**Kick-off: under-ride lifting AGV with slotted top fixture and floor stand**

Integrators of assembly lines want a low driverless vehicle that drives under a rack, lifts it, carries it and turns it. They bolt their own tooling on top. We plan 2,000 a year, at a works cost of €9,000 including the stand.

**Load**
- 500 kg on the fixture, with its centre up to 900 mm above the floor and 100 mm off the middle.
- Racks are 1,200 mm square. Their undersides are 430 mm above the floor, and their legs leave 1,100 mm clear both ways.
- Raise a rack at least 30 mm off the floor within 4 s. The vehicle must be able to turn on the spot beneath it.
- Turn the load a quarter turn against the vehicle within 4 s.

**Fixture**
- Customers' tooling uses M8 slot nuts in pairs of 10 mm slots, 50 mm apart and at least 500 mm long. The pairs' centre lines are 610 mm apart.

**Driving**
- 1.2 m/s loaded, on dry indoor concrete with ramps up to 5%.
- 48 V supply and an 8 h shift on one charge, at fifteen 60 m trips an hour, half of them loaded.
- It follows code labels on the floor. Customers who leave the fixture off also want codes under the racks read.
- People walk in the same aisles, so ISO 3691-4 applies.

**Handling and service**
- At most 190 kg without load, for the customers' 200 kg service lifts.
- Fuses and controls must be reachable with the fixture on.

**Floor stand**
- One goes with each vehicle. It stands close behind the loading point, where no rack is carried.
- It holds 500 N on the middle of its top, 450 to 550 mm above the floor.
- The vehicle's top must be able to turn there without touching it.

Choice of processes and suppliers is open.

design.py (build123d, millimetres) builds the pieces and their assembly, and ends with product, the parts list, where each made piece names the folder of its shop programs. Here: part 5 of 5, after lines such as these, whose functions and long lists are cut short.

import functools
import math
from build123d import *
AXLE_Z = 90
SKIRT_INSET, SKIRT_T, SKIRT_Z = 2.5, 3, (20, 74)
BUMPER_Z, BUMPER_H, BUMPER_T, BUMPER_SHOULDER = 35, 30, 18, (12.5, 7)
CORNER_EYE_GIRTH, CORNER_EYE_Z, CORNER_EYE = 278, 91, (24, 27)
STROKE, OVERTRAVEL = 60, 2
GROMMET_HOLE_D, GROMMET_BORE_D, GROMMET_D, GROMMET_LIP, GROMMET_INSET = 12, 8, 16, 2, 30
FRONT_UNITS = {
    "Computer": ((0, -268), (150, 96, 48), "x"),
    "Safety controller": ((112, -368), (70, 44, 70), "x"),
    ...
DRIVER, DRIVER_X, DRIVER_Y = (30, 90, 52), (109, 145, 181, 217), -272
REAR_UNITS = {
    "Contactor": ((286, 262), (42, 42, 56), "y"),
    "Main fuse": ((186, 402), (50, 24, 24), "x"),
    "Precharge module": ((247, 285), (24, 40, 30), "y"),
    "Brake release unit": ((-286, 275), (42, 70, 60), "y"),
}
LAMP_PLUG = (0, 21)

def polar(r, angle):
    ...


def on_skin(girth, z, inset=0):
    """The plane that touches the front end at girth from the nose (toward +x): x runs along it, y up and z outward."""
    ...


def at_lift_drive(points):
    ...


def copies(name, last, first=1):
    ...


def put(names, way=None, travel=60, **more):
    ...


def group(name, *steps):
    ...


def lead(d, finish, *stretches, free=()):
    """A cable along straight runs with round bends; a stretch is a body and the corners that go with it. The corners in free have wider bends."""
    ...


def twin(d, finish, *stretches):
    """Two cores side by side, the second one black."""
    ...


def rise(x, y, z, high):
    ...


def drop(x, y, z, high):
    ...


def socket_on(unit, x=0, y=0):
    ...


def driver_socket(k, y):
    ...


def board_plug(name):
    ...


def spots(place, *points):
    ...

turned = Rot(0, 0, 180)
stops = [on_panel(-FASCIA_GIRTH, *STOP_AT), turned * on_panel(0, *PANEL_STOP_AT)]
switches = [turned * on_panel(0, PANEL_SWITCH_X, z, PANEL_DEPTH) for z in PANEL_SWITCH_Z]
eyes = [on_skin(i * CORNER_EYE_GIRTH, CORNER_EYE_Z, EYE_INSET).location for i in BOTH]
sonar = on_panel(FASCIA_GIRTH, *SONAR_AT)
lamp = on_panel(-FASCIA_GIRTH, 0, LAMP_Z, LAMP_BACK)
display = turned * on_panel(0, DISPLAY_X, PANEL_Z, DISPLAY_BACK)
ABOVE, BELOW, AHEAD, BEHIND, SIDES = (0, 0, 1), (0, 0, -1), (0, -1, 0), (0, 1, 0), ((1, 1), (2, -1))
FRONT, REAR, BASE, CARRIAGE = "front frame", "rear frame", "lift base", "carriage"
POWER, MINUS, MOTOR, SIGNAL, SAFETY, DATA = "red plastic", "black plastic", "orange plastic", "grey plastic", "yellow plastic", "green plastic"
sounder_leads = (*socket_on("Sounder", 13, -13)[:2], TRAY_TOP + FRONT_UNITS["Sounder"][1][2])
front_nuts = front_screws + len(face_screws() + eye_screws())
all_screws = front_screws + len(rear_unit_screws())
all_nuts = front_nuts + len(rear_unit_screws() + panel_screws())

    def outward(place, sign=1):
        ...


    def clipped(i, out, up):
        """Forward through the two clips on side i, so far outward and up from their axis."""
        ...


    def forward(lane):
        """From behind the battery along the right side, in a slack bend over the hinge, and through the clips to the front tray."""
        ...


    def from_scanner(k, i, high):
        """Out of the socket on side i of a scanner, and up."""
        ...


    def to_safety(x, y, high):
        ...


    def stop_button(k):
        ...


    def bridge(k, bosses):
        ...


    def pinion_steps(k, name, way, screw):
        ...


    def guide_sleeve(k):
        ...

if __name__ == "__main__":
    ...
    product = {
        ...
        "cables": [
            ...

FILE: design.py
            lead(4, SAFETY, (FRONT, *spots(sonar, (0, 0, -36), (0, 0, -56), (0, 51, -56)), *to_safety(26, 0, 191))),
            *[lead(3, SAFETY, (FRONT, *spots(eye, (0, 0, -26), (0, 0, -38), (0, high - CORNER_EYE_Z, -38)), *to_safety(x, 0, high)))
              for eye, x, high in ((eyes[0], 16, 202), (eyes[1], -26, 204))],
            *twin(1.6, POWER, (FRONT, *spots(lamp, (*LAMP_PLUG, 0), (*LAMP_PLUG, -30)), *drop(*board_plug("lamp"), 180))),
            *twin(1.6, POWER, (FRONT, *rise(*sounder_leads, 135), *drop(*board_plug("sounder"), 135))),
            lead(4, DATA, (FRONT, *from_scanner(0, -1, 176), *drop(*socket_on("Computer", -40, -38), 176))),
            lead(4, SAFETY, (FRONT, *from_scanner(0, 1, 191), *to_safety(-26, -12, 191))),
            lead(4, SAFETY, (FRONT, *spots(stops[0], (5, 19, -39), (5, 46, -39)), *to_safety(-16, -12, 208))),
            *twin(2, SAFETY, (FRONT, *spots(eyes[0], (0, BUMPER_Z - CORNER_EYE_Z, 0.5), (0, BUMPER_Z - CORNER_EYE_Z, -40), (8, 8, -46), (8, 105, -46)), *to_safety(26, -12, 196))),
            lead(4, SAFETY, (REAR, (286, 241, 140), (286, 215, 140), (254, 190, 186)),
                 (FRONT, *clipped(1, *polar(7, 120)), (254, -145, 210), (268, -220, 210), (268, -330, 210), *to_safety(16, -12, 210))),
            # from the rear panel and the battery to the front
            lead(4, SAFETY, (REAR, *spots(switches[2], (0, 4, -32), (0, 4, -50)), (20, 398, 183)), *forward(6), (FRONT, (66, -334, 190), *to_safety(-16, 0, 192))),
            lead(4, SAFETY, (REAR, *from_scanner(1, 1, 183)), *forward(7), (FRONT, (74, -326, 186), *to_safety(-6, 0, 190))),
            lead(3, SIGNAL, (REAR, *spots(switches[2], (0, -4, -32), (0, -4, -46)), (0, 406, 144), (-230, 400, 150), (-286, 335, 185), *drop(*socket_on("Brake release unit", 0, 12), 185))),
            lead(4, POWER, (REAR, *rise(*socket_on("Brake release unit", 0, -12), 189), forward(5)[0][-1]), forward(5)[1],
                 (FRONT, (60, -322, 189), *drop(DRIVER_X[0] - 5, *driver_socket(0, 7)[1:], 189))),
            lead(3, POWER, (FRONT, *rise(DRIVER_X[0] + 5, *driver_socket(0, 16)[1:], 170), (163, -244, 170), *drop(DRIVER_X[3] - 5, *driver_socket(3, 16)[1:], 170))),
            lead(4, SAFETY, (REAR, *spots(stops[1], (5, 19, -39), (5, 41, -39))), *forward(0), (FRONT, *to_safety(-16, 12, 201))),
            lead(4, SAFETY, (REAR, *spots(switches[0], (0, 0, -32), (0, 0, -50)), (0, 386, 201)), *forward(1), (FRONT, (80, -330, 201), *to_safety(-6, 12, 201))),
            *twin(2, SAFETY, (REAR, *spots(turned * on_skin(CORNER_EYE_GIRTH, BUMPER_Z).location, (0, 0, -SKIRT_INSET), (0, 0, -GROMMET_INSET), (0, 160, -GROMMET_INSET))),
                 (REAR, *forward(2)[0][2:]), forward(2)[1], (FRONT, (85, -334, 195), *to_safety(4, 12, 195))),
            lead(4, DATA, (REAR, *spots(display, (0, 0, -9), (0, 0, -35)), (-150, 398, 195)), *forward(3), (FRONT, *drop(*socket_on("Computer", -20, -38), 195))),
            lead(4, DATA, (REAR, (-170, 377, 170), (-170, 396, 170)), *forward(4), (FRONT, *drop(*socket_on("Computer", 0, -38), 189))),
            lead(3, SIGNAL, (REAR, *spots(switches[1], (0, 0, -32), (0, 0, -48)), (-130, 400, 140), (-164, 400, 165), (-164, 377, 165))),
        ],
        "order": [
            put("Front floor-1"), *bridge(1, copies("Tray boss", 6)), put(copies("Pivot lug", 2), ABOVE, 80), put(copies("Front cheek", 2), ABOVE, 80),
            group("rear frame", put("Rear floor-1"), *bridge(2, copies("Tray boss", 10, 7)), put("Battery stop-1", AHEAD),
                  put(copies("Hinge lug", 2), ABOVE, 80), put(copies("Rear cheek", 2), ABOVE, 120),
                  *[put(f"Hinge bush-{k}", (i, 0, 0)) for k, i in SIDES]),
            put("@rear frame", BEHIND, 100), put(copies("Hinge shim", 2), ABOVE),
            *[step for k, i in SIDES for step in (put(f"Hinge pin-{k}", (i, 0, 0)), put(f"Hinge circlip-{k}", (-i, 0, 0), 10), put(f"Stop pin-{k}", (i, 0, 0)))],
            *[put([f"Castor {part}-{k}" for part in ("plate", "fork", "wheels")], BELOW, 90) for k in range(1, 5)], put(copies("Castor nut", 16), BELOW, 90),
            *[step for k, i in SIDES for step in (
                put(f"Wheel arch-{k}", (i, 0, 0)), put(copies("Arch screw", 4 * k, 4 * k - 3), (i, 0, 0), 70),
                put([f"Drive {part}-{k}" for part in ("reducer", "output", "motor", "brake", "encoder")],
                    turn={"at": [0, 0, AXLE_Z], "axis": [1, 0, 0], "angle": -90}, path=[[-60 * i, 0, 0], [0, 0, 200]]),
                put(copies("Drive bolt", 6 * k, 6 * k - 5), (i, 0, 0), 70),
                group(f"wheel {k}", put(f"Wheel hub-{k}"), put(f"Tyre-{k}", in_place="poured")), put(f"@wheel {k}", (i, 0, 0)),
                put(copies("Wheel bolt", 6 * k, 6 * k - 5), (i, 0, 0)), put(f"Wheel cover-{k}", (i, 0, 0)),
                put(copies("Wheel cover screw", 2 * k, 2 * k - 1), (i, 0, 0)), put(f"Reflector-{k}", (i, 0, 0)),
                *[put([f"Cable clip-{n}", f"Cable clip liner-{n}"], (-i, 0, 0)) for n in (2 * k - 1, 2 * k)], put(copies("Clip screw", 2 * k, 2 * k - 1), (-i, 0, 0)))],
            put("Loop post-1", (-1, 0, 0)), put(["Loop clip-2", "Loop clip liner-2"], (-1, 0, 0)), put("Loop clip screw-2", (-1, 0, 0)),
            group("lift",  # built upside down on the bench
                  put("Plate adapter-1"), put(copies("Plate dowel", 2), ABOVE), put(["Bearing outer ring-2", "Bearing inner ring-2"], BELOW),
                  put(copies("Outer ring screw", 24, 13), BELOW), put("Ring gear-1", BELOW), put(["Home flag-1", *copies("Ring gear screw", 8)], BELOW),
                  put("Column-1", BELOW), put(copies("Inner ring screw", 24, 13), BELOW, 100),
                  group("yoke", put("Yoke-1"), *[step for k in range(1, 5) for step in guide_sleeve(k)], put(copies("Sleeve screw", 16), BELOW, 100),
                        put(["Loop clip-1", "Loop clip liner-1"], BELOW), put("Loop clip screw-1", BELOW), put(copies("Bracket dowel", 2), ABOVE), put("Motor bracket-1", ABOVE),
                        put(copies("Bracket screw", 4), BELOW), *pinion_steps(2, "Turn", 1, "Reducer screw"), put("Proximity sensor-3", ABOVE), put("Sensor nut-5", ABOVE),
                        put("Gear guard-1", ABOVE), put("Guard lid-1", ABOVE), *[put(copies("Guard screw", 2 * k, 2 * k - 1), (i, 0, 0)) for k, i in SIDES]),
                  put("@yoke", BELOW, 110), put(["Ball nut-1", "Ball screw-1"], BELOW, 180), put(copies("Column bolt", 8), BELOW, 140),
                  put("Lift gear-1", BELOW), put(copies("Lift gear screw", 6), BELOW), put(["Bearing outer ring-1", "Bearing inner ring-1"], BELOW),
                  put(copies("Outer ring screw", 12), BELOW),
                  group("base", put("Lift base-1"), *[put([f"Trunnion-{k}", f"Trunnion-{k + 2}"], (i, 0, 0)) for k, i in SIDES],
                        put(copies("Guide rod", 4), ABOVE), put(copies("Rod screw", 4), BELOW), put("Pilot disc-1", ABOVE), put(copies("Pilot screw", 2), ABOVE), put("Camera post-1", ABOVE),
                        put(copies("Camera post screw", 2), ABOVE), put(copies("Camera", 2), (-1, 0, 0)), put(copies("Camera screw", 4), (1, 0, 0)),
                        put("Sensor bracket-1", ABOVE), put(copies("Sensor bracket screw", 2), ABOVE)),
                  # The cameras are plugged before this. The rods enter their bushes first, in view, and two guide studs clock the inner ring.
                  put("@base", BELOW, 200), put(copies("Inner ring screw", 12), BELOW), put("Groove cover-1", BELOW), put(copies("Groove cover screw", 4), BELOW),
                  *[put(copies("Rod cap", 2 * k, 2 * k - 1), (i, 0, 0)) for k, i in SIDES], put(copies("Rod cap screw", 4), ABOVE),
                  group("lift drive", put("Lift bracket-1"), *pinion_steps(1, "Lift", -1, "Lift reducer screw")), put("@lift drive", (*at_lift_drive([AHEAD])[0], 0), 100),
                  put(copies("Lift bracket dowel", 2), BELOW), put(copies("Lift bracket screw", 4), BELOW),
                  *[step for k, i in SIDES for step in (
                      group(f"block {k}", put(f"Pivot block-{k}"), put(f"Pivot bush-{k}", (-i, 0, 0))), put(f"@block {k}", (i, 0, 0)),
                      group(f"link {k}", put(f"Swing link-{k}"), put(f"Pivot bush-{k + 2}", (-i, 0, 0)), put(f"Pivot bush-{k + 4}", (i, 0, 0))), put(f"@link {k}", (i, 0, 0)))],
                  put(copies("Sensor nut", 4, 3), (-1, 0, 0), 80), put(copies("Proximity sensor", 2), BEHIND), put(copies("Sensor nut", 2), BEHIND, 70)),
            put("@lift", ABOVE, 220), put(copies("Block bolt", 4), ABOVE, 200),
            *[step for k, i in SIDES for step in (put(f"Link spacer-{k}", ABOVE), put(f"Pivot pin-{k}", (i, 0, 0)), put(f"Pivot circlip-{k}", (-i, 0, 0), 6))],
            put("Battery mat-1", ABOVE), put("Scanner-2", ABOVE, 100), put(copies("Rear scanner screw", 4), BELOW),
            group("front tray", put("Front tray-1"), put([*copies("Tray nut", front_nuts), *copies("Board standoff", 4)], BELOW),
                  put("Cup nut-1", (-1, 0, 0)), put("Cup nut-3", (1, 0, 0)), put("Scanner-1", ABOVE), put(copies("Front scanner screw", 4), BELOW),
                  put(copies("Corner sensor", 2), ABOVE), put(copies("Corner sensor screw", 4), ABOVE)),
            group("rear tray", put("Rear tray-1"), put([*copies("Tray nut", all_nuts, front_nuts + 1), *copies("Strap nut", 4)], BELOW),
                  put("Cup nut-2", (-1, 0, 0)), put("Cup nut-4", (1, 0, 0)), put(copies("Grommet", 2), ABOVE)),
            put("@front tray", ABOVE, 200), put("@rear tray", ABOVE, 200), put([*copies("Tray screw", 6), *copies("Cover post", 4)], ABOVE),
            group("left fascia", put("Left fascia-1"), put("Ultrasonic sensor-1", outward(sonar)), put("Ultrasonic sensor nut-1", outward(sonar, -1))),
            group("right fascia", put("Right fascia-1"), put("Lamp board-1", outward(lamp)), put("Lamp reflector-1", outward(lamp)),
                  put(copies("Lamp screw", 4), outward(lamp, -1)), put("Lamp window-1", outward(lamp)), *stop_button(1)),
            group("rear panel", put("Rear panel-1"), put(["Reset button-1", "Key switch-1", "Brake release switch-1"], outward(switches[0])), put(copies("Switch nut", 3), outward(switches[0], -1)),
                  *stop_button(2), put("Charge socket-1", BEHIND), put(copies("Charge socket screw", 2), BEHIND),
                  put("Display-1", outward(display, -1)), put(copies("Display screw", 4), outward(display, -1))),
            put("@left fascia", ABOVE, 150), put("@right fascia", ABOVE, 150), put("Hood-1", ABOVE, 150), put("@rear panel", ABOVE, 150), put(copies("Fascia screw", 10), ABOVE, 25),
            *[step for k, j, end in ((1, 1, "Front"), (2, -1, "Rear")) for step in (
                group(f"skirt {k}", put(f"Skirt-{k}"), put(copies("Skirt boss", 4 * k, 4 * k - 3), ABOVE),
                      put(f"{end} ribbon switch-1", (0, -j, 0), 140), put(f"{end} bumper-1", (0, -j, 0), 140)),
                put(f"@skirt {k}", (0, -j, 0), 400), put(copies("Skirt screw", 4 * k - 2, 4 * k - 3), (j, 0, 0)), put(copies("Skirt screw", 4 * k, 4 * k - 1), (-j, 0, 0)),
                group(f"band {k}", put(f"{end} band-1"), put(copies("Band pad", 2 * k, 2 * k - 1), ABOVE)), put(f"@band {k}", (0, -j, 0), 420),
                put(copies("Band screw", 4 * k - 2, 4 * k - 3), (-1, 0, 0), 20), put(copies("Band screw", 4 * k, 4 * k - 1), (1, 0, 0), 20))],
            *[put(f"Corner window-{k}", outward(eye)) for k, eye in enumerate(eyes, 1)],
            put([*[f"{unit}-1" for unit in FRONT_UNITS | REAR_UNITS], *copies("Servo driver", 4), "Power board-1"], ABOVE, 150),
            put([*copies("Unit screw", all_screws), *copies("Board screw", 4)], ABOVE, 150),
            put("Battery-1", ABOVE, 180), put(copies("Strap pad", 4), ABOVE), put(copies("Battery strap", 2), ABOVE, 150), put(copies("Strap screw", 4), ABOVE, 150),
            # The harness is laid and clipped here.
            group("fixture", put("Load plate-1"), put("Edge screw-1", ABOVE), put(copies("Rail spacer", 6), ABOVE),
                  *[step for k in (1, 2) for step in (
                      group(f"rail {k}", put(f"Rail-{k}"), put(copies("Slot nut", 6 * k, 6 * k - 5), BEHIND, 600), put(f"Rail cap-{k}", BEHIND), put(f"Rail cap-{k + 2}", AHEAD)),
                      put(f"@rail {k}", ABOVE))],
                  put(copies("Rail bolt", 12), BELOW, 70)),
            put("@fixture", ABOVE), put(copies("Plate screw", 6), ABOVE),
            put(copies("Centre block", 2), ABOVE), put("Centre plate-1", ABOVE), put(copies("Centre screw", 2), ABOVE),
            # The covers go on last and come off first, with the lift down and the fixture in place; an open spanner turns their screws.
            *[put(f"{end} cover-1", path=[[0, 0, 12], [0, 150 * j, 0], [0, 0, 9], [0, 350 * j, 0]]) for end, j in (("Front", -1), ("Rear", 1))],
            *[put([f"{part}-{k}", f"{part}-{k + 2}"], path=[[0, 0, 17], [130 * i, 0, 0]]) for part in ("Cover washer", "Cover screw") for k, i in SIDES],
            *[put(copies(part, 2 * k, 2 * k - 1), (i, 0, 0)) for part in ("Cover cup", "Cup screw", "Cup cap") for k, i in SIDES],
            group("stand", put("Stand foot-1"), put("Stand leg-1", ABOVE), put("Stand spine-1", ABOVE), put(copies("Portal cross tube", 2), ABOVE),
                  put(copies("Cross tube end", 2), (1, 0, 0)), put(copies("Portal bar", 2), ABOVE), put(copies("Portal upright", 2), ABOVE),
                  put("Portal beam-1", ABOVE), put("Top tube-1", ABOVE)),
            put("@stand", ABOVE),
        ],
        "show": [{"move": {"roll": 500}, "seconds": 1.5}, {"move": {"lift": STROKE}, "seconds": 2}, {"move": {"turntable": 90}, "seconds": 1.5},
                 {"move": {"roll": 0}, "seconds": 1.5}, {"move": {"lift": 0, "turntable": 0}, "seconds": 2}],
    }
